I visited a group of garden dealers whose customers have lawns of up to 2,500 m² and no wish to mow them. They want a robotic lawn mower that works inside a buried boundary wire and stays outdoors from April to October. They would take 2,400 a year.

What they ask for:
- A 290 mm cut, with a height the owner can set anywhere from 25 to 50 mm.
- At least 3.5 hours of mowing on a charge.
- Slopes of up to 40%.
- At most 700 mm long, 480 mm wide and 18 kg, because one person carries it to the car.
- It must dock in the charging base they already stock. The base touches two contacts from above, 284 mm apart and 280 mm over the ground, and gives 29.4 V at up to 4 A.
- Protection to IP21.
- It has to pass EN 50636-2-107. The blade must stand still within 2 seconds of a stop command or a lift, and feet and fingers must be kept from it.
- It will run into trees and garden chairs at full speed. It must notice, turn away and take no harm.
- It goes home when it rains, and the owner sets the mowing times on the machine itself, without a phone.
- The dealers do the winter service with ordinary hand tools.

Works cost should be no more than €650. We are a small maker of garden machines: tooling has to pay for itself within three years, and each mower is put together by one person at a bench.

The designer's answer:

**What the lawn asks of the machine**

- Climb: 18 kg on 40%, with rolling drag of a tenth of the load, needs 177 N × (0.371 + 0.093) = 82 N. On wheels 210 mm across, that is 82 × 0.105 / 2 = 4.3 N m each.
- Energy: I budget 55 W on average, and an estimated 12 W more to hold off spring-applied brakes, so 3.5 h takes 235 Wh.
- Bump: I expect 16.9 kg. At 0.47 m/s that carries ½ × 16.9 × 0.47² = 1.9 J.

**Moving and turning on a slope**

1. *Two driven rear wheels and two casters.* A steered axle needs a steering drive and a differential, and takes a wider turn at the wire. The track is 355 mm. The casters are 75 mm across with 19 mm of trail.

2. *Bought planetary gearmotors.* A 30 W brushless motor at 3,000 rpm gives 0.095 N m. Through 70:1 at 75% efficiency that is 5 N m, against the 4.3 needed. A worm gearbox at 50% would give 3.3 N m, and the climb would overload the motor. The wheels turn at 43 rpm, which is 28 m/min.

3. *Separate wheel bearings.* Two 6001 bearings, centres 12 mm apart, sit in a turned housing outside the gearbox. With all 166 N on one wheel, the outer bearing takes 166 × 36.2 / 12 = 501 N. A 65 N side pull at the tyre adds 65 × 105 / 12 = 569 N. The static rating is about 2.3 kN. The bearings slide onto the shaft with retaining compound, so no pressing force goes through the gears.

4. *Battery in the nose.* Seven lithium-ion cells in series, three abreast, 25.9 V × 12 Ah, hold 311 Wh. A 7.5 Ah pack, 194 Wh, would last only 194 × 0.8 / 67 = 2.3 h once it has aged to 80% of its capacity. I estimate the mass centre 94 mm ahead of the axle and 125 mm high. The casters then keep 166 × (0.928 × 94 − 0.371 × 125) / 313 = 22 N on a 40% climb. With the 1.9 kg pack over the axle they would keep about 8 N, and a light nose sets off the lift cut-out.

**Cutting, and setting the height**

5. *Blade on the motor's own shaft.* 100 W at 3,000 rpm is 0.32 N m. A belt would allow a lower motor, but it adds pulleys, bearings and a wearing part, and the cost aim rules it out. The blade is a four-pointed star of hardened stainless steel, 2 mm thick.

6. *The whole cutting unit slides.* The motor stands in an aluminium cup, 80 mm across, in a plastic guide. One M6 screw closes a slit steel ring on it. Travel is 20 to 56 mm, between the cup's flange on the guide and the guard against the ring. A knob on top would need a lift mechanism and another sealed opening. The price of my choice is that the owner switches off, turns the mower over and uses a key.

**Keeping feet and fingers out**

7. *Guards that follow the blade.* A 306 mm disc rides with the cutting unit. All round it hang 100 teeth, reaching 4 mm below the blade at every height. An open front would take in grass more easily, but a hand could reach the blade there. The tips pass 8 mm behind the teeth's outer faces, and a small child's finger, 5.6 mm thick, would slip through 7 mm gaps; the gaps are 5 mm, which its tip enters by 1.5 mm. A steel comb bars the way between the wheels, down to 30 mm above the ground; it can have 10 mm slots because it stands 85 mm from the blade.

**Feeling trees, hands and rain**

8. *A floating shell over a sealed tub.* A fixed body with a front bumper would feel only the nose. Here the whole 3.5 mm shell is the bumper, on four rubber mounts, and moves 12 mm back, 8 ahead and 5 sideways. At an estimated 15 N/mm, the mounts take ½ × 15 × 12² = 1.1 J of a head-on bump; the end stops and the braking wheels take the rest. Two magnets in the shell over two three-axis Hall sensors tell a bump from a rise.

9. *Casters that drop.* When the nose is lifted, each stem falls 12 mm and its magnet leaves a reed sensor. The magnet is only 4 × 2 mm, so that the reed lets go within the drop.

10. *A stop that needs no software.* The 100 mm button opens the coil circuit of the relay that feeds all three motors. The open relay lays a 1.5 ohm resistor across the drive rail. The blade holds 94 J at 314 rad/s, so its inertia is 0.0019 kg m². The resistor's torque fades with speed, so with the controller dead it may miss the 2 s. The blade motor therefore has a spring-applied brake of 0.5 N m on its upper end. The brake's coil runs in the relay's coil circuit, so it grips when the button is pressed, and needs 0.0019 × 314 / 0.5 = 1.2 s. With the time it takes to grip I carry 1.7 s, still to be tested; the controller's own braking, held near 8 A, only shortens that. The brake is 36 mm long, and a flat cover would leave 20 mm above the motor at the highest cut, so the cover has a dome there.

11. *Rain sensor and console.* Two contacts in a dish on the deck report rain. A display and six keys lie under a tail hatch.

**Power and leads**

12. The motors draw 5 + 2 × 1.7 = 8.4 A rated and 16 A peak, behind a 20 A fuse and a 25 A main switch. Plugs that fit the same socket have the same supply on the same pins, so a swapped lead puts no wrong voltage on a board. The cover's five leads hang in loops that let it rise 200 mm. One round cable with a screwed plug serves the shell.

**Making 2,400 a year**

Three years are 7,200 machines. That carries moulds, but not stamping dies for plates that a laser can cut.

- Shell, hatch, console, stop cap, rain insert: moulded ASA, for the sun.
- Chassis, guide, wheel discs: moulded PA6-GF30, for stiffness. The chassis mould needs a slide for each motor pad.
- Cover: moulded ABS. Guard: moulded PP. Caster wheels: moulded PA6.
- Motor cup: die-cast A380, turned where it slides.
- Motor plates, tail comb, clamp ring, caster forks, battery strap, blade: laser-cut; bent, bored or ground where needed.
- Hubs, bearing housings and spacers, caster sleeves, stems, charging pins, rain electrode: turned from bar or tube.
- Tyres, key mat, grease caps: pressed rubber or silicone.
- Display window: laser-cut acrylic. Console gasket, battery pad: die-cut foam. Stop spring, hinge rod: stainless wire.
- Four circuit boards: etched, placed and soldered.
- Bought: motors, battery, bearings, seals, switches, mounts, magnets, display, connectors, inserts, screws.

**One person at the bench**

1. Press the bushes into the chassis; fit casters, lift sensors, main switch and tail comb.
2. Build both drive modules and slide them in from the sides.
3. Screw the guide under the floor, add the clamp ring, and lower the cutting unit from above.
4. Fit receiver, battery and main board; plug in the leads.
5. Fit console and bump board to the cover, plug it in while it is raised, and close it on its cord.
6. Fit the wheels.
7. Equip the shell, connect its plug, and screw it on from below.
8. Fit guard and blade, then test stop, bump, lift and tilt.

For service, four screws and a plug free the shell, and twelve screws open the cover.

**Check against the brief**

- Cut of 290 mm: met.
- Height 25 to 50 mm: met, 20 to 56.
- 3.5 h: to be tested. On the 67 W budget, which holds off the blade's brake and the two wheel brakes named below, a pack aged to 80% of its capacity gives 311 × 0.8 / 67 = 3.7 h.
- 2,500 m²: to be tested. A charge covers 28 × 0.29 × 210 min = 1,700 m² of track before overlap.
- 40% slope: torque met, 5 N m against 4.3. Grip is to be tested; with rolling drag, the driven wheels need a friction of about 77 / 132 = 0.58.
- Size: met, 610 × 430 mm. Mass: 16.9 kg as drawn; an estimated 0.3 kg of wheel brakes will bring it to about 17.2 kg, so the 18 kg limit is to be checked on the scales.
- Charging base: sizes met, pins 284 mm apart with tops at 280 mm; a 5 A fuse and 6 A plug contacts carry the 4 A. Docking itself is to be tested, since the shell floats 5 mm to each side.
- IP21: to be tested; the tub has a sealing cord and sealed openings.
- Outdoors from April to October: not shown; the plastics need a weathering test, and the zinc-plated steel under the floor a corrosion test.
- EN 50636-2-107 and the 2 s stop: to be tested, also with the controller dead, when the spring-applied brake has to do it with the resistor alone. The way in under the teeth is the place to probe first: they end 4 mm below the blade, and a bent finger might reach up behind them. The 5 mm gaps need the same probe, and so do the guard's two grip windows, 68 × 26 mm, which open onto the blade from above. If it touches the blade, the teeth must reach lower or the windows need covers. The cut in tall grass has to be tried too, since the grass must pass the teeth in front.
- Bumps: to be tested at full speed.
- Boundary wire: a receiver lies in the nose; its range is to be tested.
- Rain and setting times on the machine: provided for; the rain threshold is to be tested.
- Hand tools: met for exchanging units. The bearings are bonded to the gearmotor's shaft, so a worn drive is changed as a module.
- Assembly by one person: to be tested.
- €650, and tooling paid back in three years: not costed. The direct-driven blade, hand-set height, bought gearmotors and laser-cut plates serve it; the 12 Ah pack and the three brakes work against it.

Weak spots: standing safely on a slope is missed. There is no mechanical parking brake, only shorted windings, so the mower may creep on a slope, towards a child below it. Each wheel motor needs a spring-applied brake of at least 177 × 0.371 × 0.105 / 2 / 70 = 0.05 N m; how two fit in the 40 mm between the motors' ends, beside the leads, or which shorter motors make room for them, has to be worked out. The motors' power plugs have two free pins each for them. The ribs at the caster sockets still have sharp inside corners, where glass-filled nylon cracks first. They must get the 1 mm radius of the chassis's other ribs before the mould is cut, and I would watch them in drop tests.

The model that follows doesn't have the two wheel brakes yet. They hold up its release.

design.py (build123d, millimetres) builds the pieces and their assembly, and ends with product, the parts list, where each made piece names the folder of its shop programs. Its other words: bodies: what moves as one, the first standing still; joins: how the copies of a body hold; joints: a tree, each at 0 in the pose drawn; holds_by: the pair that keeps a setting, or hand, or load; lifted: off the floor for this move; stops: copies that meet at the end of a range; couples: gears, screws, belts and cables; followers: pushed along until they touch; rolls: how it runs on the floor; springs: their two ends; cables: drawn only; order: each copy with the way it comes from, and how far; show: about six seconds of the product at work; along: threaded on before the wire is fixed; bends: pressed aside as the other moves; yearly: how many are made in a year; spec: the ratings, loads, sizes and flows of such a product; turn: leaves its place by turning; drives: what moves each axis; tools: tool points with their payload; unit: two parts of one bought reducer or screw. Part 1 of 3:

FILE: design.py
"""Boundary-wire robotic lawn mower with a 290 mm star blade. x points forward; the origin lies on the ground under the drive axle."""
import math
from bisect import bisect
from functools import cache
from itertools import accumulate

from build123d import *


# ---------------------------------------------------------------- axes
WHEEL_D, WHEEL_W, TRACK = 210, 40, 355
AXLE_Z = WHEEL_D / 2
BLADE_X, BLADE_D, BLADE_T = 150, 290, 2  # place and thickness
CUT_LOW, CUT_HIGH, CUT = 20, 56, 38  # cutting height
CASTER_X, CASTER_Y, CASTER_D, TRAIL, CASTER_DROP = 332, 115, 75, 19, 12
FLOAT_BACK, FLOAT_AHEAD, FLOAT_SIDE = 12, 8, 5  # of the shell; the mower reverses and turns at half speed
STOP_TRAVEL, HATCH_SWING = 4, 206.5

# ---------------------------------------------------------------- shell
SKIN = 3.5
SKIRT_DRAFT, STEP_SLOPE = 1.5, 74
SHUT_OFF = 3  # least lean of faces along which the mould's halves shut on each other
SKIRT_BASE, SKIN_CEILING = 15, 300
# Stations from tail to nose: skirt x, y; height where the skirt rounds off; slope of the shoulder; foot of the step; deck edge x, y
STATIONS = [
    (-202, 0, 168, 20, 230, -138, 0), (-202, 48, 168, 20, 230, -138, 45), (-202, 96, 168, 20, 230, -138, 88),  # tail
    (-200, 140, 166, 21, 228, -140, 124), (-193, 178, 162, 23, 225, -143, 152), (-177, 204, 158, 24, 223, -139, 168),
    (-148, 215, 157, 24, 224, -123, 173), (-98, 216, 160, 23, 227, -88, 172), (-35, 216, 168, 21, 232, -30, 172),
    (28, 216, 172, 20, 235, 28, 172), (82, 215, 168, 22, 233, 82, 173), (130, 214, 154, 24, 224, 130, 173),
    (180, 211, 146, 26, 215, 180, 173), (230, 206, 144, 26, 210, 229, 170), (280, 202, 138, 28, 203, 275, 165),
    (329, 197, 108, 34, 189, 315, 155), (370, 183, 88, 38, 176, 346, 137), (397, 152, 86, 38, 167, 369, 109),
    (407, 106, 94, 36, 162, 385, 74), (411, 54, 102, 34, 160, 393, 37), (412, 0, 104, 34, 159, 395, 0),
]
# Deck rows: x; height on the centre line; fall toward the edge; half width and height of the tongue; y and height of the outer crease
DECK = [
    (-170, 254, 4, 30, 0, 124, 0), (-120, 255, 4, 30, 0, 125, 0), (-70, 257, 5, 30, 0, 126, 0), (-20, 259, 7, 30, 0, 127, 0),
    (30, 259, 8, 30, 4, 129, 1), (80, 259, 8, 32, 6, 133, 3), (130, 257, 8, 38, 6, 142, 4), (180, 254, 9, 49, 5, 158, 4),
    (230, 248, 13, 66, 3, 186, 3), (280, 237, 17, 89, 1, 212, 2), (330, 219, 20, 110, 0, 225, 1), (380, 191, 21, 120, 0, 228, 0), (430, 152, 22, 125, 0, 230, 0),
]
DECK_REF, DECK_HALF, CREASE_RUN = 175, 260, 5
# The skirt's lower edge from the side; it sweeps up behind the wheels
HEM = [(-240, 152), (-170, 146), (-100, 122), (-35, 78), (30, 39), (100, 29), (180, 28), (260, 29), (340, 30), (460, 30)]
STOP_X, STOP_WELL_D, STOP_RIM_Z, STOP_FLOOR = 38, 110, 266, 248
STOP_BORE, STOP_SLEEVE_D, STOP_SLEEVE = 14, 20, (212, 260.5)
STOP_GUIDE, CAP_SPIGOT, STOP_STEM = (STOP_SLEEVE[0] - 1, STOP_SLEEVE[1] + 1), (10, 26), (10.1, 11.96)  # over the bushes' flanges
CAP_D, CAP_TOP, CAP_WALL = 100, 268.5, 2.5
CAP_SEAT, CAP_SKIRT = STOP_GUIDE[1] + STOP_TRAVEL, STOP_FLOOR + STOP_TRAVEL + 0.5
SPRING_D, SPRING_WIRE, SPRING_FREE, SPRING_COILS = 24, 1.3, 25, 4
SWITCH_R, SWITCH_D, SWITCH_Z, CAP_RING_Z = 28, 12, STOP_FLOOR - SKIN, 257.5  # the switch stands in the well's floor, under a ring in the cap
RAIN_X, RAIN_Z, RAIN_TILT, RAIN_DISH_D, RAIN_INSERT_D, RAIN_INSERT_T = 205, 250, 7, 59, 38, 3
ELECTRODE_D, ELECTRODE_H, ELECTRODE_STUD, ELECTRODE_HOLE, RAIN_SCREW_Y = 14, 3, 13, 4.3, -12.5
PIN_X, PIN_Y, PIN_D, PIN_TOP, PAD_Z = -116, 142, 20, 280, 257
PIN_BOSS_Z, PIN_STUD = 245, 25
NOTCH_X, NOTCH_Y, LEDGE_W, LEDGE_Z = -136, 85, 7, 180  # opening for the hatch, up to the deck's edge
HATCH_T, HATCH_GAP, HATCH_RIB_Y, HATCH_GRIP_X = 4, 0.6, 74, -164
HINGE_X, HINGE_Z, HINGE_D, HINGE_L, HINGE_SEAT = -189, 160, 4, 204, 3.93
SADDLE_Y, SADDLE_SCREW_X, SADDLE_SLOT = 97, -181.5, 4.2
CATCH_AT, CATCH_Z, CATCH_GAP, CATCH_CUP_H = (-160, 68), 210, 0.6, 7  # the two magnets that hold the hatch shut
MAGNET_D, MAGNET_H, MAGNET_BOSS_D = 10, 5, 14.2
MOUNTS = [(x, y) for x in (-106, 235) for y in (-119, 119)]
MOUNT_Z, MOUNT_D, MOUNT_H = 180, 20, 40
BUMP_X, MAGNET_Y, MAGNET_Z = STOP_X, 40, 205  # between the mounts, where the shell rises wherever it is lifted

# ---------------------------------------------------------------- chassis and cover, all
TUB_WALL, TUB_DRAFT, TUB_CORNER = 4, 1.5, 15
COVE, ROOT = 2, 1  # radii of inside corners: between walls, and at the foot of ribs and small bosses
TUB_PLAN = [(-158, 88), (-88, 88), (-60, 122), (60, 122), (96, 88), (322, 88), (355, 52)]
REAR_FLOOR, FRONT_FLOOR, FLOOR_STEP = 72, 105, (54, 66)
FLANGE_Z, SHELF_Z, RIM_Z, FLANGE_W = 150, 153, 156, 9
CORD_D, CORD_OFFSET, GROOVE_W, GROOVE_Z = 4, 0.5, 5, RIM_Z - 2.7
LUGS = [(x, side * y) for x, y in [(-167, 58), (-53, 133), (53, 133), (150, 99), (280, 99), (366, 28)] for side in (-1, 1)]
LUG_D, COVER_LUG_D, COVER_SLOT, COVER_DATUM_X = 10, 14, (7.2, 5.2), 150  # the cover's holes are slots, but for the pair in the middle
REAR_SHELF = [(-144, 86), (-136, 141), (-81, 141), (-73, 102), (-88, 86)]
FRONT_SHELF = [(188, 86), (208, 141), (351, 141), (356, 94), (342, 64), (320, 86)]
SHELF_RIBS = [(-131, -131), (-96, -84), (210, 210), (256, 256)]  # x at the wall and at the tip
PAD_Y, PAD_BORE, PAD_SCREWS = 132, 53, [(x, z) for x in (-34, 34) for z in (-24, 24)]
SOCKET_Z, SOCKET_D, BUSH_D, CUP_D, GREASE_BRIM = (94, 132), 20, 12, 26, 2.5
POST_Z, TOWER_D, TOWER_TOP = 146, 38, 221
BATTERY, BATTERY_X = (80, 152, 67), 252
STRAP_W, STRAP_T, STRAP_BEND, STRAP_LEG, STRAP_SCREW_X, STRAP_END, STRAP_FOOT_Z, STRAP_HOLE = 40, 1.5, 1.5, BATTERY[0] / 2 + 1, 48.5, 54.5, 119, 4.4
FOAM_T, FOAM_SEATED, FOAM_PAD = 7, 5, (64, 36, 5)
COMB_X, COMB_FOOT, COMB_HALF, COMB_T, COMB_BEND = -80, 30, 150, 2.5, 2.5  # bars the way between the wheels
COMB_BASE, COMB_SCREWS = [(-62, COMB_HALF), (-18, 84)], [(x, y) for x in (-60, -28) for y in (-72, 72)]
COMB_SLOTS, COMB_PITCH, COMB_SLOT = 14, 20, (10, 24)
MAIN_SWITCH_AT, MAIN_SWITCH_D, MAIN_SWITCH_TIP = (45, 118), 20, 10  # y and z in the tub's tail
LIFT_SENSOR, LIFT_SEAT_Z, LIFT_LEAD_D = (5.1, 15.2), 2, 2.5
LIFT_MAGNET_D, LIFT_MAGNET_H = 4, 2  # neodymium N35, small enough for the reed to let go within the caster's drop
GROMMET_AT, GROMMET_HOLE, LIFT_LEAD_HOLE = (290, 128), 6, (302, 110)
BOARD_T, BOARD_CORNER, BOARD_HOLE, BUMP_HOLE, KEY_HOLE = 1.6, 3, 3.7, 3.2, 2.4
MAIN_BOARD, MAIN_X, MAIN_MIDDLE = (138, 200), 11, (-13, 0)  # the outline's middle lies behind the board's origin
MAIN_POSTS = [(-64, -46), (-64, 46), (-37, -92), (-37, 0), (-37, 92), (42, -92), (42, -28), (42, 28), (42, 92)]
RECEIVER_BOARD, RECEIVER_X, RECEIVER_Z, RECEIVER_SCREWS = (36, 104), 326, 117, [(-4, -22), (2, 22)]  # it fits one way only
BUMP_BOARD, BUMP_Z, BUMP_SCREWS = (22, 96), 189, [(0, -22), (0, 22)]
COVER_WALL, COVER_DRAFT, ROOF_Z, ROOF_NOSE = 3, 3, 200, (318, 356, 168)
HARNESS_AT, HARNESS_D, HARNESS_THREAD, HARNESS_SEAL_T, HARNESS_SEATED = (-62, 0), 16, 12, 1.2, 1
VENT_AT, VENT_D, VENT_COLLAR = (-1, -76), 8, (14, 3)  # over the buzzer
SPRUE_AT, SPRUE_SEAT_D = (100, 0), 18
# Cable clips: the screw's x, y and z, and the clip's turn about it
TRUNK_D, LEAD_D, CLIP_T, CLIP_BOSS_D, CLIP_PILOT = 6, 3.2, 1.2, 8, 2.9
TUB_CLIPS, TRUNK_CLIP = [(150, -60, 119, 90), (150, 60, 119, -90)], (-103, -30, 243, 180)
SHELL_CLIPS = [(-50, -100, 242, 0), (-50, 100, 242, 0), (130, 14, 249, -90)]
CONSOLE, CONSOLE_FOOT, CONSOLE_SLOPE = (150, 56, 2.5), (-157, 162), 40
CONSOLE_SCREWS = [(u, v) for u in (-69, 69) for v in (-18, 18)]
CONSOLE_OPENING = (128, 8.5, 53.6)  # width, and its edges up the slope
GASKET_T, GASKET_HOLE, MAT_SQUEEZE = 2, 6, 0.8
LCD_U, LCD_DEPTH, LCD_HOLES = -20, 9.4, [(u, v) for u in (-37.5, 37.5) for v in (-15.5, 15.5)]  # 1602 module
WINDOW = (70, 24, 1.5)
KEYS_U, KEY_D, KEY_DEPTH, KEYS = 42, 8, 6, [(u, v) for v in (5.5, -5.5) for u in (-11.5, 0, 11.5)]
KEY_BOARD, KEY_MAT, KEY_SCREWS = (38, 40), (38, 25), [(-14.5, 16), (14.5, 16), (0, -16)]
# Sockets on the main board: Mega-Fit for battery and main switch, JST VH for charger and motors, JST XH for signals
BATTERY_SOCKET, SWITCH_SOCKET = (-53, 62), (-31, 77)
POWER_SOCKETS = {"charge": (-37, 18), "left motor": (59, 56), "blade motor": (59, 0), "right motor": (59, -57)}
SIGNAL_SOCKETS = {"shell": (-38, -18), "keys": (-38, -44), "display": (-38, -68), "bump": (-64, -24), "left hall": (60, 37), "blade hall": (60, -19),
                  "right hall": (60, -38), "receiver": (60, 84), "lift": (60, -84)}
KEY_SOCKET, RECEIVER_SOCKET, BUMP_SOCKET = (0, 16), (-11, 0), (-4, 0)
# Each kind of plug: its pin count and its leads. Plugs that fit one socket have one supply on the same pins, so a swapped lead does no harm
PLUG_KINDS = {"Power": (5, "left motor", "blade motor", "right motor"), "Charge": (2, "charge"), "Stop": (4, "shell"), "Hall": (6, "left hall", "blade hall", "right hall"),
              "Display": (6, "display"), "Signal": (5, "keys", "bump", "receiver", "lift", "on receiver", "on bump", "on keys")}
KIND_OF = {name: kind for kind, (pins, *leads) in PLUG_KINDS.items() for name in leads}
PINS_OF = {name: PLUG_KINDS[kind][0] for name, kind in KIND_OF.items()}
POWER_SOCKET, SIGNAL_SOCKET = (8.5, 3.9, 9.4), (5.8, 4.9, 7)  # width, length beyond the end pins, height
POWER_PLUG_H, SIGNAL_PLUG_H, VH_PITCH, XH_PITCH, VH_HOLE = 16.5, 10, 3.96, 2.5, 1.7
MEGA_4, MEGA_2, MEGA_PLUG_H, MEGA_PITCH, MEGA_HOLE = (12.2, 12.4, 14.8), (12.4, 8.4, 14.8), 25, 5.7, 1.8
MEGA_PEGS = [(5.3, -5.6), (5.6, 3.5)]  # from the middle of each socket

# ---------------------------------------------------------------- drive wheels, inside
GEARMOTOR_D, GEARBOX_L, GEARMOTOR_L, GEAR_RATIO, GEARBOX_PCD, GEARBOX_PILOT = 52, 54, 112, 70, 45, 5
PLATE = (84, 66, 3)
SHAFT_D, BEARING_D, BEARING_W, SPACER_W, SEAL_D, SEAL_W = 12, 28, 8, 4, 22, 7  # 6001 bearings, DIN 3760 seal
SHAFT_FIT = 11.97  # 12 f7: the bearings slide on by hand
HOUSING_D, HOUSING_L, HOUSING_FLANGE_D, HOUSING_FLANGE_T = 36, 30, 54, 6
HUB_BORE, HUB_D, HUB_L, HUB_FLANGE_D, HUB_FLANGE_T, HUB_PCD = 10, 24, 21.5, 54, 5, 41
HUB_AT = PLATE[2] + HOUSING_L + 1  # from the gearbox's face
KEY = (3, 3, 16)  # DIN 6885 A
RIM_D, RIM_WALL, RIM_FLANGE, WEB_T, SPOKES = 180, 3.5, 8, 3.5, 10
WHEEL_AT = TRACK / 2 - WHEEL_W / 2 - PAD_Y
WEB_Z = HUB_AT + HUB_L - WEB_T - WHEEL_AT
TYRE_BASE_D, TYRE_W, TYRE_LUGS = 198, 37, 20

# ---------------------------------------------------------------- casters, all
CASTER_W, CASTER_RIM_D, CASTER_BEAD, CASTER_HUB_L, SLEEVE_D, AXLE_HOLE = 26, 60, 1, 40.8, 10, 6.6  # the nylon hub has room to swell in the wet
FORK_T, FORK_GAP, FORK_L, FORK_TOP, FORK_EYE, FORK_BEND = 3, 42, 36, 86, 10, 3
STEM_D, STEM_COLLAR_D, STEM_TOP, CIRCLIP_Z, CIRCLIP_GROOVE = 10, 18, 151, SOCKET_Z[1] + 0.95 + CASTER_DROP, (9.6, 1.1)  # DIN 471

# ---------------------------------------------------------------- cutting unit, all
CARRIER_D, CARRIER_L, CARRIER_FLOOR, CARRIER_FLANGE_D, CARRIER_FLANGE_T, CARRIER_UP = 80, 88, 5, 92, 7, 22
MOTOR_D, MOTOR_L, MOTOR_PILOT, MOTOR_PCD, SPINDLE_D, SPINDLE_FLAT = 57, 94, 25, 39, 10, 4.5
BRAKE_D, BRAKE_L = 56, 36  # on the blade motor's upper end
DOME_D, DOME_TOP = 70, CUT_HIGH + CARRIER_UP + CARRIER_FLOOR + MOTOR_L + BRAKE_L + 8  # of the cover, over the brake at the highest cut
GUIDE_D, GUIDE_FLANGE_D, GUIDE_FLANGE_T, GUIDE_PCD, GUIDE_PIN_R, GUIDE_PIN_D = 88, 142, 3.5, 130, 46, 6
FLOOR_SEAL, FLOOR_GROOVE = (115, 2), (2.7, 1.55)  # an O-ring in the guide's flange, inside the screws
GUIDE_TOP = CUT_LOW + CARRIER_UP + CARRIER_L
CLAMP_Z, CLAMP_T, CLAMP_D, CLAMP_BORE, CLAMP_SLIT = CUT_HIGH + CARRIER_UP, 12, 96, 80.05, 3
CLAMP_EAR, CLAMP_SCREW_X, CLAMP_HOLE, CLAMP_FIXINGS = (62, 12), 54, 5.5, [(-52, -11), (-52, 11)]
GUARD_D, GUARD_BORE, GUARD_T, GUARD_DROP, GUARD_RIM, GUARD_PCD = 306, 54, 3, 10, 5, 66
TEETH, TOOTH, TEETH_BELOW = 100, (5, 2.6), 4  # gaps of 5 mm keep a child's finger from the tips; depth below the blade
GUARD_ANGLES = (0, 100, 180, 260)  # of its screws: it fits one way only, with its windows under the clamp screw and the mounts
GRIP, GRIPS, DRIVER_HOLE = (68, 26, 6), [(64, -55), (-64, 55)], 6.5
BLADE_HUB_D, BLADE_HUB_L, BLADE_FLANGE_D, BLADE_FLANGE_T, BLADE_PILOT, BLADE_PCD, SET_SCREW_Z = 22, 20, 52, 8, 20, 40, 15
BLADE_ROOT, BLADE_KNEE, BLADE_TIP, BLADE_ROOT_R, BEVEL, BEVEL_LAND = 30, (85, 22), 5, 22, 25, 0.2

INSERT_HOLE, INSERT_KNURL, INSERT_L = {4: 5.6, 5: 6.4, 6: 8}, {4: 6.3, 5: 7.1, 6: 8.7}, {4: 8.1, 5: 9.5, 6: 12.7}  # heat-set brass inserts, by thread
UP = (Align.CENTER, Align.CENTER, Align.MIN)
DOWN = (Align.CENTER, Align.CENTER, Align.MAX)


# ================================================================ shapes that many pieces use
def lean(length, degrees):
    return abs(length) * math.tan(math.radians(degrees))


def circle_of(pcd, count, start=45):
    return [(pcd / 2 * math.cos(a), pcd / 2 * math.sin(a)) for a in (math.radians(start + 360 * k / count) for k in range(count))]


def outline(points, radius=0):
    """A flat face through corner points; a third figure, or radius, rounds a corner."""
    face = Face(Wire.make_polygon([p[:2] for p in points]))
    for p in points:
        if r := p[2] if len(p) > 2 else radius:
            face = face.fillet_2d(r, [face.vertices().sort_by_distance((*p[:2], 0))[0]])
    return face if face.normal_at().Z > 0 else -face


def section(points):
    """Half the section of a round piece, from (radius, height) corners."""
    return Plane.XZ * outline(points)


def peg(d, z0, z1, at=(0, 0), draft=0.5):
    """A boss or core pin, d across at z0, that narrows toward z1."""
    plane = Plane((*at, z0), x_dir=(1, 0, 0), z_dir=(0, 0, z1 - z0))
    return Solid.make_cone(d / 2, d / 2 - lean(z1 - z0, draft), abs(z1 - z0), plane) if draft else Solid.make_cylinder(d / 2, abs(z1 - z0), plane)


def hole(d, z0, z1, at=(0, 0)):
    return peg(d, z0, z1, at, 0)


def drafted(face, z0, z1, draft):
    """A flat outline, laid at z0 and drawn to z1 with draft."""
    return Solid.extrude_taper(Pos(0, 0, z0) * (face if z1 > z0 else -face), (0, 0, z1 - z0), draft)


def rib(a, b, t, z0, z1, reach=1.0, draft=0.6):
    """A rib from a to b, t thick at z0, that thins toward z1 and keeps the share reach of its length there."""
    along, thin = Vector(b[0] - a[0], b[1] - a[1]), lean(z1 - z0, draft)
    level = lambda z, x0, x1, half: Wire.make_polygon([(x0, -half, z), (x1, -half, z), (x1, half, z), (x0, half, z)])
    blade = Solid.make_loft([level(z0, 0, along.length, t / 2), level(z1, thin, along.length * reach - thin, t / 2 - thin)], ruled=True)
    return Plane((*a, 0), x_dir=along, z_dir=(0, 0, 1)) * blade


def corners(piece, way=-1, select=Select.ALL):
    """The sharp inside corners of the piece in hand, or with way 1 its sharp outside edges."""
    sides = {}
    for face in piece.faces():
        for edge in face.edges():
            sides.setdefault(edge, []).append((face, edge))

    def bend(edge):
        (a, rim), (b, _) = sides[edge]
        return a.normal_at(rim @ 0.5).cross(b.normal_at(rim @ 0.5)).dot(rim % 0.5)
    return piece.edges(select).filter_by(lambda edge: len(sides.get(edge, ())) == 2 and way * bend(edge) > 0.5)


def rooted(piece, radius, features, mode=Mode.ADD):
    """Adds ribs or bosses to the piece in hand, or takes them out of its hollow, with a radius at their roots."""
    add(features, mode=mode)
    fillet(corners(piece, -1 if mode == Mode.ADD else 1, Select.NEW), radius)


def across(points, half):
    """A side view (x, z), drawn right across the robot."""
    return Solid.extrude(Pos(0, -half, 0) * section(points), (0, 2 * half, 0))


# ================================================================ the shell's skin
def deck_z(x, y):
    """Height of the deck's crown, without tongue and creases."""
    k = min(max(bisect([r[0] for r in DECK], x), 1), len(DECK) - 1)
    row = [u + (v - u) * (x - DECK[k - 1][0]) / (DECK[k][0] - DECK[k - 1][0]) for u, v in zip(DECK[k - 1], DECK[k])]
    return row[1] - row[2] * (y / DECK_REF) ** 2


def blend(a, corner, b, count, wall, full=0.62):
    """Points of a side profile that rounds the corner from a to b, moved inward by wall."""
    curve = Edge.make_bezier(a, a + (corner - a) * full, b + (corner - b) * full, b)
    return [curve @ t + (curve % t).cross(Vector(0, 0, 1)) * wall for t in (k / (count - 1) for k in range(count))]


def side_profile(station, wall):
    """Skirt, shoulder, foot of the step, step and deck edge at one station, as bands of points."""
    sx, sy, knee, slope, foot, dx, dy = station
    inward = Vector(dx - sx, dy - sy, 0)
    n = inward.normalized()
    way = lambda degrees: Vector(math.cos(math.radians(degrees)), math.sin(math.radians(degrees)))
    meet = lambda p, d, q, e: p + d * ((q - p).cross(e).Z / d.cross(e).Z)
    rise = math.degrees(math.atan((deck_z(dx + 5 * n.X, dy + 5 * n.Y) - deck_z(dx, dy)) / 5))
    skirt, shoulder, step, lip = way(90 - SKIRT_DRAFT), way(slope), way(STEP_SLOPE), way(min(rise + 26, 60))
    base, edge = Vector(0, SKIRT_BASE), Vector(inward.length, deck_z(dx, dy) - 1)
    brow = edge - lip * 5
    root = brow - step * ((brow.Y - foot) / step.Y)
    flank = blend(base + skirt * ((knee - SKIRT_BASE) / skirt.Y), meet(base, skirt, root, shoulder), root - shoulder * 4, 9, wall)
    cove, nose = blend(root - shoulder * 4, root, root + step * 4, 4, wall), blend(brow - step * 4, brow, edge, 4, wall)
    tip = nose[-1] + lip * 9
    bands = [[base + Vector(wall, 0), flank[0]], flank, cove, [cove[-1], nose[0]], nose, [nose[-1], tip], [tip, Vector(tip.X + 2, SKIN_CEILING)]]
    return [[Vector(sx, sy, p.Y) + n * p.X for p in band] for band in bands]


def deck_section(row, wall):
    """What lies above the deck at one row: tongue, panels and outer strips, with soft creases between them."""
    x, top, crown, tongue_y, tongue_h, crease_y, crease_h = row
    top, slip = top - wall * math.hypot(1, (deck_z(x - 25, 0) - deck_z(x + 25, 0)) / 50), wall * 0.3
    knots = [(tongue_y - slip, tongue_h), (tongue_y - slip + CREASE_RUN, 0), (crease_y - slip, 0), (crease_y - slip + CREASE_RUN, -crease_h), (DECK_HALF, -crease_h)]
    knots = [(-y, h) for y, h in knots[::-1]] + knots
    at = lambda y, h: Vector(x, y, top + h - crown * (y / DECK_REF) ** 2)
    lead = lambda y: Vector(0, 1, -2 * crown * y / DECK_REF ** 2)
    edges = [Edge.make_bezier(at(*a), at(*a) + lead(a[0]) * (b[0] - a[0]) / 3, at(*b) - lead(b[0]) * (b[0] - a[0]) / 3, at(*b)) for a, b in zip(knots, knots[1:])]
    corners = [at(*knots[-1]), Vector(x, DECK_HALF, SKIN_CEILING + 20), Vector(x, -DECK_HALF, SKIN_CEILING + 20), at(*knots[0])]
    return Wire(edges + [Edge.make_line(a, b) for a, b in zip(corners, corners[1:])])


def skin(wall):
    """The body under the shell's outer face, or under a face that lies wall further in."""
    loop = lambda half: [*half, *(Vector(p.X, -p.Y, p.Z) for p in half[-2:0:-1])]
    middle = loop([Vector((s[0] + s[5]) / 2, (s[1] + s[6]) / 2, 0) for s in STATIONS])
    run = [0, *accumulate((b - a).length for a, b in zip(middle, middle[1:] + middle[:1]))]
    lines = lambda depth: [[loop(points) for points in zip(*band)] for band in zip(*(side_profile(s, depth) for s in STATIONS))]

    def squared(outer, inner):
        """An inner line, set square to its outer one: the wall keeps its thickness at the nose, where the stations cross it askew."""
        ways = [(b - a).normalized() for a, b in zip(outer[-1:] + outer, outer[1:] + outer[:1])]
        return [p + (q - p - way * (q - p).dot(way)).normalized() * (q - p).length for p, q, way in zip(outer, inner, ways)] if wall else outer

    def ring(points):
        """One smooth line round the shell, in lengths of four stations."""
        line = Edge.make_spline(points, periodic=True, parameters=run)
        cuts = [0, *(line.param_at_point(point) for point in points[4::4]), 1]
        return Wire([line.trim(a, b) for a, b in zip(cuts, cuts[1:])])
    bands = [[ring(squared(*pair)) for pair in zip(outer, inner)] for outer, inner in zip(lines(0), lines(wall))]
    sides = Solid(Shell([Face(bands[0][0]), *(f for rings in bands for f in Shell.make_loft(rings).faces()), Face(bands[-1][-1])]))
    return (sides - Solid.make_loft([deck_section(row, wall) for row in DECK])).solid()


def under_hem(lift=0.0):
    """All that lies below the skirt's lower edge."""
    edge = [(x, z + lift) for x, z in HEM]
    with BuildPart() as below:
        with BuildSketch(Plane.XZ):
            with BuildLine():
                Spline(edge)
                Polyline(edge[-1], (edge[-1][0], -40), (edge[0][0], -40), edge[0])
            make_face()
        extrude(amount=300, both=True)
    return below.part


def tail(depth):
    """The body under the straight tail, so far inside its outer face."""
    skirt, flank, cove, step, nose, lip = [[(p.X, p.Z) for p in band] for band in side_profile(STATIONS[0], depth)[:6]]
    with BuildPart() as body:
        with BuildSketch(Plane.XZ):
            with BuildLine():
                for band in (flank, cove, nose):
                    Spline(band)
                Line(step)
                Polyline(*lip, (lip[1][0], SKIRT_BASE), *skirt)
            make_face()
        extrude(amount=NOTCH_Y + 50, both=True)
    return body.part


def notch(grow, z0=140, ledge=0):
    """The hatch's outline, which opens upward with 1 degree of draft; or the opening between its ledges."""
    x, y, r, top = NOTCH_X + grow + lean(10, 1), NOTCH_Y + grow - ledge + lean(110, 1), 0 if ledge else 4 + grow, 260
    return drafted(outline([(-230, -y), (x, -y, r), (x, y, r), (-230, y)]), top, z0, 1)


def teardrop(head, tail_x, tip, z):
    """Outline of a charging pin's pad, round the pin at the origin."""
    sine = (head - tip) / tail_x
    a, b = [(x + r * sine, r * math.sqrt(1 - sine * sine)) for x, r in ((0, head), (tail_x, tip))]
    return Wire([Edge.make_three_point_arc((*a, z), (-head, 0, z), (a[0], -a[1], z)), Edge.make_line((a[0], -a[1], z), (b[0], -b[1], z)),
                 Edge.make_three_point_arc((b[0], -b[1], z), (tail_x + tip, 0, z), (*b, z)), Edge.make_line((*b, z), (*a, z))])


RAIN_DISH = Pos(RAIN_X, 0, RAIN_Z) * Rot(0, RAIN_TILT, 0)
PINS = [(PIN_X, -PIN_Y), (PIN_X, PIN_Y)]


@cache
def shell_body(wall):
    """The skin with the stop button's ring and well, the rain dish and the pins' pads."""
    well, dish, stop_axis = STOP_WELL_D / 2 + wall, RAIN_DISH_D / 2 + wall / 2, Axis((STOP_X, 0, 0), (0, 0, 1))
    crest, foot = STOP_WELL_D / 2 + 8 - 0.4 * wall, STOP_RIM_Z - 22
    pad = Solid.make_loft([teardrop(19 - wall, 82 - 2 * wall, 7 - wall, PAD_Z - 7 - wall), teardrop(13 - 0.6 * wall, 42 - wall, 4 - 0.6 * wall, PAD_Z - wall)], ruled=True)
    with BuildPart() as body:
        add(skin(wall))
        add([Pos(*at) * pad for at in PINS])
        revolve(Pos(STOP_X, 0) * section([(0, foot), (crest + 22 - wall, foot), (crest, STOP_RIM_Z - wall, 7 - wall), (0, STOP_RIM_Z - wall)]), stop_axis)
        revolve(Pos(STOP_X, 0) * section([(0, STOP_FLOOR - wall), (well - 1, STOP_FLOOR - wall, 2 + wall), (well, STOP_RIM_Z - 2, 4 - wall), (well + 6, STOP_RIM_Z + 3),
                                          (0, STOP_RIM_Z + 3)]), stop_axis, mode=Mode.SUBTRACT)
        revolve(RAIN_DISH * section([(0, -wall), (dish, -wall, 3 + wall), (dish + 12, 14 - wall), (0, 14 - wall)]), Axis.Z.located(RAIN_DISH), mode=Mode.SUBTRACT)
    return body.part


# ================================================================ shell and what it carries
SHELL_PINS = [*PINS, *((STOP_X + x, y) for x, y in circle_of(80, 4))]
RAIN_HOLES = [(5, (RAIN_X - 0.2, 0)), (4, (RAIN_X - 0.2, RAIN_SCREW_Y))]


def magnet_seat(at, mouth, way):
    return peg(MAGNET_D + 0.25, mouth, mouth + way * MAGNET_H, at)


def make_shell():
    mount_z, saddle_z, catch_z = MOUNT_Z + MOUNT_H, HINGE_Z - SADDLE_SLOT / 2, CATCH_Z - CATCH_GAP
    saddles = [(SADDLE_SCREW_X, side * SADDLE_Y) for side in (-1, 1)]
    magnets, clips = [(BUMP_X, side * MAGNET_Y) for side in (-1, 1)], [TRUNK_CLIP, *SHELL_CLIPS]
    with BuildPart() as room:
        add(shell_body(SKIN))
        fillet([corners(room, 1).sort_by_distance(at)[0] for at in (RAIN_DISH.position, (STOP_X, 0, STOP_RIM_Z))], ROOT)  # round the rain dish and the button's well
        rooted(room, ROOT, notch(SKIN, LEDGE_Z) - tail(HATCH_T + 3), Mode.SUBTRACT)  # rim and ledges for the hatch
        # bosses and ribs for mounts, magnets, charging pins, stop button and cable clips
        inside = [peg(15.4, 260, mount_z, at) for at in MOUNTS] + [rib((x, y), (x + way * 18, y), 2.4, 260, mount_z + 3, 0.3) for x, y in MOUNTS for way in (-1, 1)]
        inside += [peg(MAGNET_BOSS_D, SWITCH_Z + 1, MAGNET_Z, at) - peg(9, MAGNET_Z, SWITCH_Z + 2, at) for at in magnets] + [peg(13.4, 260, PIN_BOSS_Z, at) for at in PINS]
        inside += [peg(STOP_SLEEVE_D, 250, STOP_SLEEVE[0], (STOP_X, 0))] + [peg(CLIP_BOSS_D, 265, z, (x, y)) for x, y, z, turn in clips]
        rooted(room, ROOT, inside, Mode.SUBTRACT)
        for x, y in saddles:  # the hinge's saddles, and ribs that keep its rod from walking out; a full radius would make a lump here
            end = math.copysign(HINGE_L / 2 + 2, y)
            rooted(room, ROOT / 2, [peg(10.8, 210, saddle_z, (x, y)), rib((x, y), (x - 20, y), 2.8, 210, saddle_z), rib((HINGE_X + 2.5, end), (x - 20, end), 2.4, 200, saddle_z)], Mode.SUBTRACT)
        add(rib((CATCH_AT[0], NOTCH_Y - LEDGE_W - 1), (CATCH_AT[0], NOTCH_Y + 5), 3.9, 223, catch_z - CATCH_CUP_H, 0.85, SHUT_OFF), mode=Mode.SUBTRACT)
        pilots = [peg(INSERT_HOLE[6], mount_z, 262, at) for at in MOUNTS] + [peg(INSERT_HOLE[4], saddle_z, 212, at) for at in saddles]
        add((Compound(pilots) + [peg(CLIP_PILOT, z, 266, (x, y)) for x, y, z, turn in clips]) & shell_body(SKIN))
    with BuildPart() as shell:
        add(shell_body(0))
        add(room.part, mode=Mode.SUBTRACT)
        add(under_hem(), mode=Mode.SUBTRACT)
        add(notch(0) - tail(HATCH_T), mode=Mode.SUBTRACT)
        add(notch(0, ledge=LEDGE_W), mode=Mode.SUBTRACT)
        add(notch(0) & across([(-230, 130), (HINGE_X, 130), (HINGE_X + 1, LEDGE_Z), (-230, LEDGE_Z)], 100), mode=Mode.SUBTRACT)
        add(peg(STOP_SLEEVE_D, STOP_FLOOR - 1, STOP_SLEEVE[1], (STOP_X, 0)))
        add([peg(MAGNET_BOSS_D, catch_z, catch_z - CATCH_CUP_H, CATCH_AT, 1), rib(CATCH_AT, (CATCH_AT[0], NOTCH_Y - 3), 2.4, catch_z, catch_z - CATCH_CUP_H)])
        with BuildPart(mode=Mode.SUBTRACT):
            add([hole(STOP_BORE, *STOP_GUIDE, (STOP_X, 0)), hole(SWITCH_D + 0.2, SWITCH_Z, STOP_FLOOR, (STOP_X - SWITCH_R, 0))] + [hole(d, 240, 260, at) for d, at in RAIN_HOLES])
            add([hole(6.5, 240, 260, at) for at in SHELL_PINS])  # charging pins, and drains in the button's well
            add([magnet_seat(CATCH_AT, catch_z, -1), *(magnet_seat(at, MAGNET_Z, 1) for at in magnets)])
            for x, y in saddles:
                add(rib((HINGE_X, y - 6), (HINGE_X, y + 6), SADDLE_SLOT + 0.1, saddle_z, saddle_z + SADDLE_SLOT))
    return shell.part


def make_hatch(bored=True):
    with BuildPart() as hatch:
        add(tail(0))
        with BuildPart(mode=Mode.SUBTRACT) as room:
            add(tail(HATCH_T))
            rooted(room, ROOT, [rib((HINGE_X + 7, side * HATCH_RIB_Y), (HINGE_X - 14, side * HATCH_RIB_Y), 4, 215, HINGE_Z - 6) for side in (-1, 1)], Mode.SUBTRACT)
            rooted(room, ROOT, peg(MAGNET_BOSS_D, 228, CATCH_Z, CATCH_AT) - peg(9, CATCH_Z, 229, CATCH_AT), Mode.SUBTRACT)
        add(magnet_seat(CATCH_AT, CATCH_Z, 1), mode=Mode.SUBTRACT)
        add(notch(-HATCH_GAP), mode=Mode.INTERSECT)
        add(under_hem(), mode=Mode.SUBTRACT)
        add(rib((HATCH_GRIP_X, -22), (HATCH_GRIP_X, 22), 3, 221, 230, draft=2))  # finger grip
        if bored:
            add(Solid.make_cylinder(HINGE_SEAT / 2, 2 * NOTCH_Y, Plane((HINGE_X, -NOTCH_Y, HINGE_Z), z_dir=(0, 1, 0))), mode=Mode.SUBTRACT)
    return hatch.part


def make_hinge_rod():
    with BuildPart() as rod:
        Cylinder(HINGE_D / 2, HINGE_L)
        chamfer(rod.edges().filter_by(GeomType.CIRCLE), 0.5)
    return rod.part


def dome(r, wall):
    """Half the section of the cap's outside, or of its hollow, which is flat over the spring."""
    brim, flat = (r - wall - 0.2, CAP_TOP - 4 - 0.85 * wall), (SPRING_D / 2 + 2, CAP_SEAT) if wall else (0, CAP_TOP)
    with BuildSketch(Plane.XZ) as half:
        with BuildLine():
            TangentArc(flat, brim, tangent=(1, 0))
            Polyline(brim, (r - wall, CAP_SKIRT), (0, CAP_SKIRT), *([(0, CAP_SEAT)] if wall else []), flat)
        make_face()
        fillet(half.vertices().sort_by_distance((*brim, 0))[0], 3.5 - wall)
    return half.sketch


def make_stop_cap():
    r = CAP_D / 2
    with BuildPart() as cap:
        revolve(dome(r, 0), Axis.Z)
        with BuildPart(mode=Mode.SUBTRACT):  # hollow and ribs
            revolve(dome(r, CAP_WALL), Axis.Z)
            with PolarLocations(0, 6):
                add(rib((SPRING_D / 2 + 2.5, 0), (r, 0), 1.5, CAP_TOP, CAP_SKIRT + 6), mode=Mode.SUBTRACT)
        add(peg(2 * SWITCH_R + 1.8, CAP_SEAT + 0.5, CAP_RING_Z, draft=1.5) - peg(2 * SWITCH_R - 1.4, CAP_RING_Z, CAP_SEAT + 0.5, draft=1.5))  # presses the switch, however the cap is turned
        add(peg(CAP_SPIGOT[0], CAP_SEAT + 1, CAP_SEAT - CAP_SPIGOT[1]))
        add(peg(3.5, CAP_SEAT - CAP_SPIGOT[1], CAP_SEAT), mode=Mode.SUBTRACT)
    return cap.part


STOP_STEM_L, STEM_FLOOR, STEM_SCREW_HOLE = CAP_SEAT - STOP_GUIDE[0], 8, 4.5


def make_stop_stem():  # steel in dry bushes, guided over half the cap's width, so that a push at the rim doesn't jam it
    bore, r, screw, floor = STOP_STEM[0] / 2, STOP_STEM[1] / 2, STEM_SCREW_HOLE / 2, STOP_STEM_L - STEM_FLOOR
    with BuildPart() as stem:
        revolve(section([(bore, 0), (r, 0), (r, STOP_STEM_L - 0.4), (r - 0.4, STOP_STEM_L), (screw, STOP_STEM_L), (screw, floor + lean(bore - screw, 31)), (bore, floor)]), Axis.Z)
    return stem.part


def make_stop_spring():
    with BuildPart() as spring:
        Cylinder(SPRING_D / 2, CAP_SEAT - STOP_FLOOR, align=UP)
        Cylinder(SPRING_D / 2 - SPRING_WIRE, CAP_SEAT - STOP_FLOOR, align=UP, mode=Mode.SUBTRACT)
    return spring.part


def plate(size, radius, holes):
    """Outline of a flat piece with its holes: (diameter, places)."""
    with BuildSketch() as flat:
        RectangleRounded(*size[:2], radius) if radius else Rectangle(*size[:2])
        for d, places in holes:
            with Locations(*places):
                Circle(d / 2, mode=Mode.SUBTRACT)
    return flat.sketch


def make_charging_pin():
    r, h = PIN_D / 2, PIN_TOP - PAD_Z
    with BuildPart() as pin:  # M6 stud
        revolve(section([(0, -PIN_STUD), (2.3, -PIN_STUD), (3, 0.7 - PIN_STUD), (3, 0), (r - 0.4, 0), (r, 0.4), (r, h, 2), (0, h)]), Axis.Z)
    return pin.part


def make_rain_insert():
    r = RAIN_INSERT_D / 2
    with BuildPart() as insert:
        revolve(section([(0, 0), (r, 0), (r - 0.6, RAIN_INSERT_T, 2), (0, RAIN_INSERT_T)]), Axis.Z)
        add([hole(ELECTRODE_HOLE, 0, RAIN_INSERT_T), hole(3.3, 0, RAIN_INSERT_T, (0, RAIN_SCREW_Y))], mode=Mode.SUBTRACT)
    return insert.part


def make_rain_electrode():
    r = ELECTRODE_D / 2
    with BuildPart() as electrode:  # M4 stud
        revolve(section([(0, -ELECTRODE_STUD), (1.5, -ELECTRODE_STUD), (2, 0.5 - ELECTRODE_STUD), (2, 0), (r, 0), (r, ELECTRODE_H, 2), (0, ELECTRODE_H)]), Axis.Z)
    return electrode.part


# ================================================================ chassis and cover
@cache
def tub_outline(grow):
    """The tub's waisted outline at its flange, grown outward."""
    face = outline([*((x, -y) for x, y in TUB_PLAN), *TUB_PLAN[::-1]], TUB_CORNER)
    face = Face(face.outer_wire().offset_2d(grow)) if grow else face
    return face if face.normal_at().Z > 0 else -face


def tub_body(inset, top=FLANGE_Z):
    """The tub as a solid: deep round the gearmotors, raised over blade and casters."""
    (x0, x1), rear, front, edge = (x - 0.7 * inset for x in FLOOR_STEP), REAR_FLOOR + inset, FRONT_FLOOR + inset, COVE + TUB_WALL - inset
    with BuildPart() as body:
        add(drafted(tub_outline(lean(top - FLANGE_Z, TUB_DRAFT) - inset), top, rear - 5, TUB_DRAFT))
        add(across([(-200, rear), (x0, rear, edge + COVE), (x1, front, 4 + inset), (400, front), (400, rear - 10), (-200, rear - 10)], 150), mode=Mode.SUBTRACT)
        fillet(corners(body, 1).filter_by(lambda e: e.center().Z < FLANGE_Z - 1), edge)
    return body.part


def side_plane(side):
    """At the face of a gearbox; z points outward along the axle."""
    return Plane((0, side * PAD_Y, AXLE_Z), x_dir=(-side, 0, 0), z_dir=(0, side, 0))


CASTERS = [(CASTER_X, -CASTER_Y), (CASTER_X, CASTER_Y)]
GUIDE_SCREWS = [(BLADE_X + x, y) for x, y in circle_of(GUIDE_PCD, 4)]
STRAP_SCREWS = [(BATTERY_X + way * STRAP_SCREW_X, 0) for way in (-1, 1)]


def wall_plane(x, y, z, out):
    """On the tub's outer face, below a point of its plan; z points outward."""
    out = Vector(*out)
    return Plane(Vector(x, y, z) - out * lean(FLANGE_Z - z, TUB_DRAFT), x_dir=(-out.Y, out.X, 0), z_dir=out - Vector(0, 0, lean(1, TUB_DRAFT))).location


MAIN_SWITCH = wall_plane(TUB_PLAN[0][0], *MAIN_SWITCH_AT, (-1, 0))
GROMMETS = [wall_plane(GROMMET_AT[0], side * TUB_PLAN[-2][1], GROMMET_AT[1], (0, side)) for side in (-1, 1)]
WALL_HOLES = [(MAIN_SWITCH, MAIN_SWITCH_D + 0.5), *((place, GROMMET_HOLE) for place in GROMMETS)]


def oblong(d, z0, z1, at, draft):
    """A tower or its hollow, drawn out round a mount by what the shell floats further lengthwise than sideways."""
    with BuildSketch() as plan:
        with Locations((at[0] + (FLOAT_AHEAD - FLOAT_BACK) / 2, at[1])):
            SlotCenterToCenter(FLOAT_BACK + FLOAT_AHEAD - 2 * FLOAT_SIDE, d)
    return drafted(plan.sketch.face(), z0, z1, draft)


def eased(hollow, floor):
    """A hollow with a radius round its floor."""
    return hollow.fillet(COVE, hollow.edges().filter_by_position(Axis.Z, floor - 0.1, floor + 0.1))


def make_chassis(drilled=True):
    rear, front, wall_y = REAR_FLOOR + TUB_WALL, FRONT_FLOOR + TUB_WALL, TUB_PLAN[-2][1] - 3.2
    under, pocket = SHELF_Z - TUB_WALL, BATTERY[0] / 2 + 1.6
    receiver = [(RECEIVER_X + x, y) for x, y in RECEIVER_SCREWS]
    with BuildPart() as tub:
        add(tub_body(0))
        # sealing rim, screw lugs and the shelves outside it
        rooted(tub, COVE, drafted(tub_outline(FLANGE_W), FLANGE_Z, FLANGE_Z - 1.8, 80))
        add([drafted(tub_outline(FLANGE_W), FLANGE_Z, SHELF_Z, 0.6), drafted(tub_outline(CORD_OFFSET + GROOVE_W / 2 + 2.2), SHELF_Z, RIM_Z, 1)])
        add([drafted(outline([(x, side * y) for x, y in shelf], 9), SHELF_Z, under, 2) for shelf in (REAR_SHELF, FRONT_SHELF) for side in (-1, 1)])
        add([peg(LUG_D, SHELF_Z, z, at, 1) for at in LUGS for z in (RIM_Z, RIM_Z - 18)])
        # towers for the shell's mounts, caster sockets and their ribs, and a pad with four bosses for each motor plate
        rooted(tub, COVE, [oblong(TOWER_D, SHELF_Z - 1, TOWER_TOP, at, 0.7) for at in MOUNTS] + [peg(CUP_D + 7, under + 1, SOCKET_Z[1] - 3.5, at, 1) for at in CASTERS])
        rooted(tub, COVE, [peg(SOCKET_D, SOCKET_Z[1] - 3, SOCKET_Z[0], at, 0.8) for at in CASTERS])
        rooted(tub, ROOT, [rib((x0, side * wall_y), (x1, side * (MOUNTS[1][1] + 6)), 3, under + 1, under - 28, 0.12) for x0, x1 in SHELF_RIBS for side in (-1, 1)]
               + [rib((CASTER_X - 10, side * (CASTER_Y + 9)), (266, side * 133), 3, under + 1, under - 18, 0.15) for side in (-1, 1)]
               + [side_plane(side) * peg(d, -16, 0, at, 1) for side in (-1, 1) for d, at in [(PAD_BORE + 9.1, (0, 0)), *((14.1, at) for at in PAD_SCREWS)]])
        add([rib((x, side * y), (CASTER_X, side * CASTER_Y), 3.6, under + 1, FRONT_FLOOR + 3) for x, y in ((294, wall_y - 2), (315, wall_y - 2), (CASTER_X, 70)) for side in (-1, 1)])
        with BuildPart(mode=Mode.SUBTRACT) as room:
            add(tub_body(TUB_WALL, RIM_Z + 1))
            rooted(room, ROOT, [rib((x, side * 119), (x, side * 103), 2.8, rear - 1, FLANGE_Z - 10, 0.25) for x in (-31, 31) for side in (-1, 1)], Mode.SUBTRACT)  # gussets beside the gearboxes
            # hollow posts for the main board; bosses for guide, comb, battery strap, receiver and clips
            rooted(room, COVE, [peg(15, rear - 1, POST_Z - 10, at, 1.2) for at in MAIN_POSTS], Mode.SUBTRACT)
            inside = [peg(8, POST_Z - 11, POST_Z, at, 1) for at in MAIN_POSTS] + [peg(CLIP_BOSS_D, front - 1, z, (x, y)) for x, y, z, turn in TUB_CLIPS]
            inside += [peg(9.5, floor - 1, floor + 10, at, 1) for floor, spots in ((front, GUIDE_SCREWS), (rear, COMB_SCREWS)) for at in spots]
            inside += [peg(8, front - 1, z, at, 1) for z, spots in ((STRAP_FOOT_Z, STRAP_SCREWS), (RECEIVER_Z, receiver)) for at in spots]
            # gussets beside the guide, and the battery's pocket, whose end ribs brace the floor
            for side in (-1, 1):
                inside += [rib((x, side * (wall_y + 0.5)), (x, side * 70), 2.6, front - 1, FLANGE_Z - 4, 0.25) for x in (120, 180)]
                inside += [rib((x0, side * (wall_y + 0.5)), (x, side * (y + 3)), 2.6, front - 1, front + 7) for x0, (x, y) in zip((193, 107), GUIDE_SCREWS)]
                inside += [rib((BATTERY_X + dx, side * (wall_y + 0.5)), (BATTERY_X + dx, side * (BATTERY[1] / 2 + 0.3)), 2.6, front - 1, front + 30) for dx in (-22, 22)]
                inside += [rib((BATTERY_X + way * pocket, side * (wall_y + 0.5)), (BATTERY_X + way * pocket, side * (STRAP_W / 2 + 3)), 2.6, front - 1, front + 10) for way in (-1, 1)]
            rooted(room, ROOT, inside, Mode.SUBTRACT)
        add(drafted(tub_outline(CORD_OFFSET + GROOVE_W / 2), RIM_Z, GROOVE_Z, 1) - drafted(tub_outline(CORD_OFFSET - GROOVE_W / 2), GROOVE_Z, RIM_Z, 1), mode=Mode.SUBTRACT)
        with BuildPart(mode=Mode.SUBTRACT):
            add([peg(9.6, REAR_FLOOR, POST_Z - 13.5, at, 1.2) for at in MAIN_POSTS] + [peg(2.9, POST_Z, POST_Z - 11, at) for at in MAIN_POSTS])
            add([peg(3.5, RIM_Z, RIM_Z - 15.5, at) for at in LUGS] + [peg(2.9, z, front - 1, at) for z, spots in ((STRAP_FOOT_Z, STRAP_SCREWS), (RECEIVER_Z, receiver)) for at in spots])
            add([peg(3.5, floor - TUB_WALL, floor + 7.5, at) for floor, spots in ((front, GUIDE_SCREWS), (rear, COMB_SCREWS)) for at in spots])
            for x, y in MOUNTS:  # each mount stands on a seat in a drained cup, whose rim ends the shell's float
                add([eased(oblong(TOWER_D - 7.4, under - 1, MOUNT_Z - 4, (x, y), 1), MOUNT_Z - 4), eased(oblong(MOUNT_D + 2 * FLOAT_SIDE + 0.1, TOWER_TOP, MOUNT_Z + 1.2, (x, y), 0.7), MOUNT_Z + 1.2),
                     peg(MOUNT_D + 1, MOUNT_Z + 1.2, MOUNT_Z, (x, y), 15), hole(6.6, under, MOUNT_Z, (x, y)),
                     rib((x, y), (x, y - math.copysign(TOWER_D / 2 + 2, y)), 5, TOWER_TOP, MOUNT_Z, draft=1)])
            add([eased(peg(CUP_D, SHELF_Z, SOCKET_Z[1], at), SOCKET_Z[1]) for at in CASTERS] + [hole(BUSH_D, *SOCKET_Z, at) for at in CASTERS])
            add([peg(7, under, SHELF_Z, (LIFT_LEAD_HOLE[0], side * LIFT_LEAD_HOLE[1]), 1) for side in (-1, 1)] + [peg(CLIP_PILOT, z, front, (x, y)) for x, y, z, turn in TUB_CLIPS])
            for d, at in ((GUIDE_D + 0.8, (BLADE_X, 0)), (12.8, (BLADE_X, GUIDE_PIN_R))):  # chamfered, to clear the radius at the guide's flange
                add([peg(d, FRONT_FLOOR, front + 1, at, 1), peg(d + 2 * COVE, FRONT_FLOOR, FRONT_FLOOR + COVE + 0.5, at, 45)])
            for side in (-1, 1):
                add([side_plane(side) * s for s in (peg(PAD_BORE + 0.4, 0, -17), hole(PAD_BORE + 4.6, 0, -1.5), *(peg(INSERT_HOLE[5], 0, -INSERT_L[5] - 1, at) for at in PAD_SCREWS))])
            if drilled:
                add([place * hole(d, 1, -TUB_WALL - 1) for place, d in WALL_HOLES])
    return tub.part


def comb_base():
    """The part of the comb that lies under the tub, ahead of the bend."""
    side = [(COMB_X + COMB_T + COMB_BEND, COMB_HALF), *((x, y, 5) for x, y in COMB_BASE)]
    with BuildSketch() as base:
        add(outline(side + [(p[0], -p[1], *p[2:]) for p in side[::-1]]))
        with Locations(*COMB_SCREWS):
            Circle(2.4, mode=Mode.SUBTRACT)
    return base.sketch


def comb_teeth():
    """The part below the bend, as (y, z): grass passes its slots, a finger or toe doesn't."""
    top = REAR_FLOOR - COMB_T - COMB_BEND
    with BuildSketch() as teeth:
        add(outline([(-COMB_HALF, top), (-COMB_HALF, COMB_FOOT), (COMB_HALF, COMB_FOOT), (COMB_HALF, top)]))
        with Locations((0, COMB_FOOT)):
            with GridLocations(COMB_PITCH, 0, COMB_SLOTS, 1):
                SlotOverall(2 * COMB_SLOT[1], COMB_SLOT[0], rotation=90, mode=Mode.SUBTRACT)
        fillet(teeth.vertices().group_by(Axis.Y)[0], 3)
    return teeth.sketch

def make_tail_comb():
    x, z, r = COMB_X + COMB_T + COMB_BEND, REAR_FLOOR - COMB_T - COMB_BEND, COMB_T + COMB_BEND
    with BuildPart() as comb:
        extrude(Plane.XY.offset(REAR_FLOOR - COMB_T) * comb_base(), COMB_T)
        with BuildSketch(Plane.XZ):
            with Locations((x, z)):
                Circle(r)
                Circle(COMB_BEND, mode=Mode.SUBTRACT)
                Rectangle(r, r, align=(Align.MAX, Align.MIN), mode=Mode.INTERSECT)
        extrude(amount=COMB_HALF, both=True)
        extrude(Plane.YZ.offset(COMB_X) * comb_teeth(), COMB_T)
    return comb.part


CONSOLE_PLANE = Plane((CONSOLE_FOOT[0], 0, CONSOLE_FOOT[1]), x_dir=(0, -1, 0), z_dir=(-lean(1, CONSOLE_SLOPE), 0, 1))
CONSOLE_UP = CONSOLE[1] / 2 + 2
CONSOLE_AT = CONSOLE_PLANE.location * Pos(0, CONSOLE_UP, GASKET_T)


def cover_body(inset, base=RIM_Z):
    """The cover as a solid: sloped at the tail for the console, and at the nose under the deck."""
    grow = lean(RIM_Z - base, COVER_DRAFT) - 0.9 - inset
    (x0, z0), (x1, x2, z2) = CONSOLE_FOOT, ROOF_NOSE
    z0, sink = z0 - inset / math.cos(math.radians(CONSOLE_SLOPE)), 1.3 * inset
    with BuildPart() as body:
        add(drafted(tub_outline(grow), base, ROOF_Z - inset, COVER_DRAFT))
        fillet(body.edges().group_by(Axis.Z)[-1], 7 - inset)
        add(across([(x0 - 10, z0 - lean(10, CONSOLE_SLOPE)), (x0 + 70, z0 + lean(70, CONSOLE_SLOPE)), (x0 - 10, z0 + 70)], 150), mode=Mode.SUBTRACT)
        add(across([(2 * x1 - x2, 2 * ROOF_Z - z2 - sink), (x2, z2 - sink), (x2 + 20, z2 - sink), (x2 + 20, ROOF_Z + 40)], 150), mode=Mode.SUBTRACT)
    return body.part


def console_opening():
    x0, x1 = (CONSOLE_FOOT[0] + s * math.cos(math.radians(CONSOLE_SLOPE)) for s in CONSOLE_OPENING[1:])
    return drafted(Pos((x0 + x1) / 2, 0) * plate((x1 - x0, CONSOLE_OPENING[0]), 2, []).face(), RIM_Z - 2, ROOF_Z + 2, 0.6)


def make_cover():
    top, ceiling = RIM_Z + COVER_WALL, ROOF_Z - COVER_WALL
    bosses = [(BUMP_X + x, y) for x, y in BUMP_SCREWS]
    with BuildPart() as cover:
        add(drafted(tub_outline(FLANGE_W - 0.3), RIM_Z, SHELF_Z + 0.5, 1) - drafted(tub_outline(FLANGE_W - 2.3), SHELF_Z, RIM_Z + 1, 1))  # drip lip round the tub's rim
        add([hole(COVER_LUG_D, SHELF_Z, RIM_Z, at) for at in LUGS], mode=Mode.SUBTRACT)
        add([drafted(tub_outline(FLANGE_W), RIM_Z, top, 1)] + [peg(COVER_LUG_D, RIM_Z, top, at, 1) for at in LUGS])
        rooted(cover, COVER_WALL / 2, cover_body(0))
        rooted(cover, COVER_WALL / 2, peg(DOME_D, ROOF_Z - 1, DOME_TOP, (BLADE_X, 0), 1))  # dome over the blade motor's brake
        with BuildPart(mode=Mode.SUBTRACT) as room:
            add(cover_body(COVER_WALL, RIM_Z - 1))
            rooted(room, 1.5 * COVER_WALL, peg(DOME_D - 2 * COVER_WALL, ceiling - 1, DOME_TOP - COVER_WALL, (BLADE_X, 0), 1))
            fillet(corners(room, 1).filter_by(lambda edge: edge.center().Z > top), COVER_WALL / 2)
            rooted(room, ROOT, [rib((x, -125), (x, 125), 2, ceiling + 1, ceiling - 6) for x in (-20, 88, 215, 260)] + [peg(7, ceiling + 1, BUMP_Z, at, 1) for at in bosses], Mode.SUBTRACT)
        add(console_opening(), mode=Mode.SUBTRACT)
        add(peg(VENT_COLLAR[0], ROOF_Z - 1, ROOF_Z + VENT_COLLAR[1], VENT_AT, 2))
        add(peg(SPRUE_SEAT_D, ROOF_Z, ROOF_Z + VENT_COLLAR[1], SPRUE_AT, 45))  # dimple for the sprue
        add([peg(VENT_D, ceiling, ROOF_Z + VENT_COLLAR[1], VENT_AT, 1), peg(SPRUE_SEAT_D - 2.5, ceiling, ceiling + VENT_COLLAR[1], SPRUE_AT, 45)], mode=Mode.SUBTRACT)
        with BuildSketch(Plane.XY.offset(RIM_Z)):
            for x, y in LUGS:
                with Locations((x, y)):
                    Circle(COVER_SLOT[1] / 2) if x == COVER_DATUM_X else SlotOverall(*COVER_SLOT)
        extrude(amount=COVER_WALL, mode=Mode.SUBTRACT)
        with BuildPart(mode=Mode.SUBTRACT):
            add([peg(2.4, BUMP_Z, ceiling + 0.7, at) for at in bosses])
            add([hole(HARNESS_D + 0.2, ceiling, ROOF_Z, HARNESS_AT)] + [CONSOLE_AT * hole(3.4, 0, -GASKET_T - COVER_WALL - 1, at) for at in CONSOLE_SCREWS])
    return cover.part


def make_console():
    posts = [(5, 1.8, LCD_DEPTH, (LCD_U + u, v)) for u, v in LCD_HOLES] + [(5, 1.8, KEY_DEPTH, (KEYS_U + u, v)) for u, v in KEY_SCREWS]
    with BuildPart() as console:
        add(drafted(plate(CONSOLE, 6, []).face(), 0, CONSOLE[2], 1))
        fillet(console.edges().group_by(Axis.Z)[-1], 1)
        add([peg(d + 0.2, 0, -depth, at) for d, pilot, depth, at in posts])
        add([peg(GASKET_HOLE - 0.4, 0, -GASKET_T, at, 2) for at in CONSOLE_SCREWS])  # pads that take the screws' pull off the gasket
        with BuildPart(mode=Mode.SUBTRACT):
            add(drafted(Pos(LCD_U, 0) * plate((WINDOW[0] - 3, WINDOW[1] - 4), 2, []).face(), CONSOLE[2], 0, 15))
            add([hole(KEY_D + 0.6, 0, CONSOLE[2], (KEYS_U + u, v)) for u, v in KEYS] + [peg(3.5, CONSOLE[2], -GASKET_T, at) for at in CONSOLE_SCREWS])
            add([peg(pilot + 0.1, -depth, 0, at) for d, pilot, depth, at in posts])
    return console.part


GASKET_WINDOW, GASKET_WINDOW_V = (CONSOLE_OPENING[0], CONSOLE_OPENING[2] - CONSOLE_OPENING[1]), sum(CONSOLE_OPENING[1:]) / 2 - CONSOLE_UP


def make_console_gasket():  # closed-cell foam tape, adhesive on both faces: it seals by its bond, without squeeze
    with BuildPart() as gasket:
        with BuildSketch():
            add(plate(CONSOLE, 6, [(GASKET_HOLE, CONSOLE_SCREWS)]))
            with Locations((0, GASKET_WINDOW_V)):
                RectangleRounded(*GASKET_WINDOW, 2, mode=Mode.SUBTRACT)
        extrude(amount=GASKET_T)
    return gasket.part


def make_window():
    with BuildPart() as window:
        extrude(plate(WINDOW, 2, []), WINDOW[2])
    return window.part


def make_key_mat():
    rim = lambda inset: plate((KEY_MAT[0] - 2 * inset, KEY_MAT[1] - 2 * inset), 2.5 - inset, []).face()
    with BuildPart() as mat:
        add(drafted(rim(0), 0, -KEY_DEPTH, 1))
        add(drafted(rim(1.5), -KEY_DEPTH, -0.8, 1), mode=Mode.SUBTRACT)
        add(drafted(rim(0.1), 0, MAT_SQUEEZE, 20) - drafted(rim(1.2), MAT_SQUEEZE, 0, 20))  # bead that seals on the console
        add([peg(KEY_D, 0, CONSOLE[2] + 1.5, at, 2) for at in KEYS])
        fillet(mat.edges().group_by(Axis.Z)[-1], 1)
    return mat.part


STRAP_TOP = FRONT_FLOOR + TUB_WALL + BATTERY[2] + FOAM_SEATED
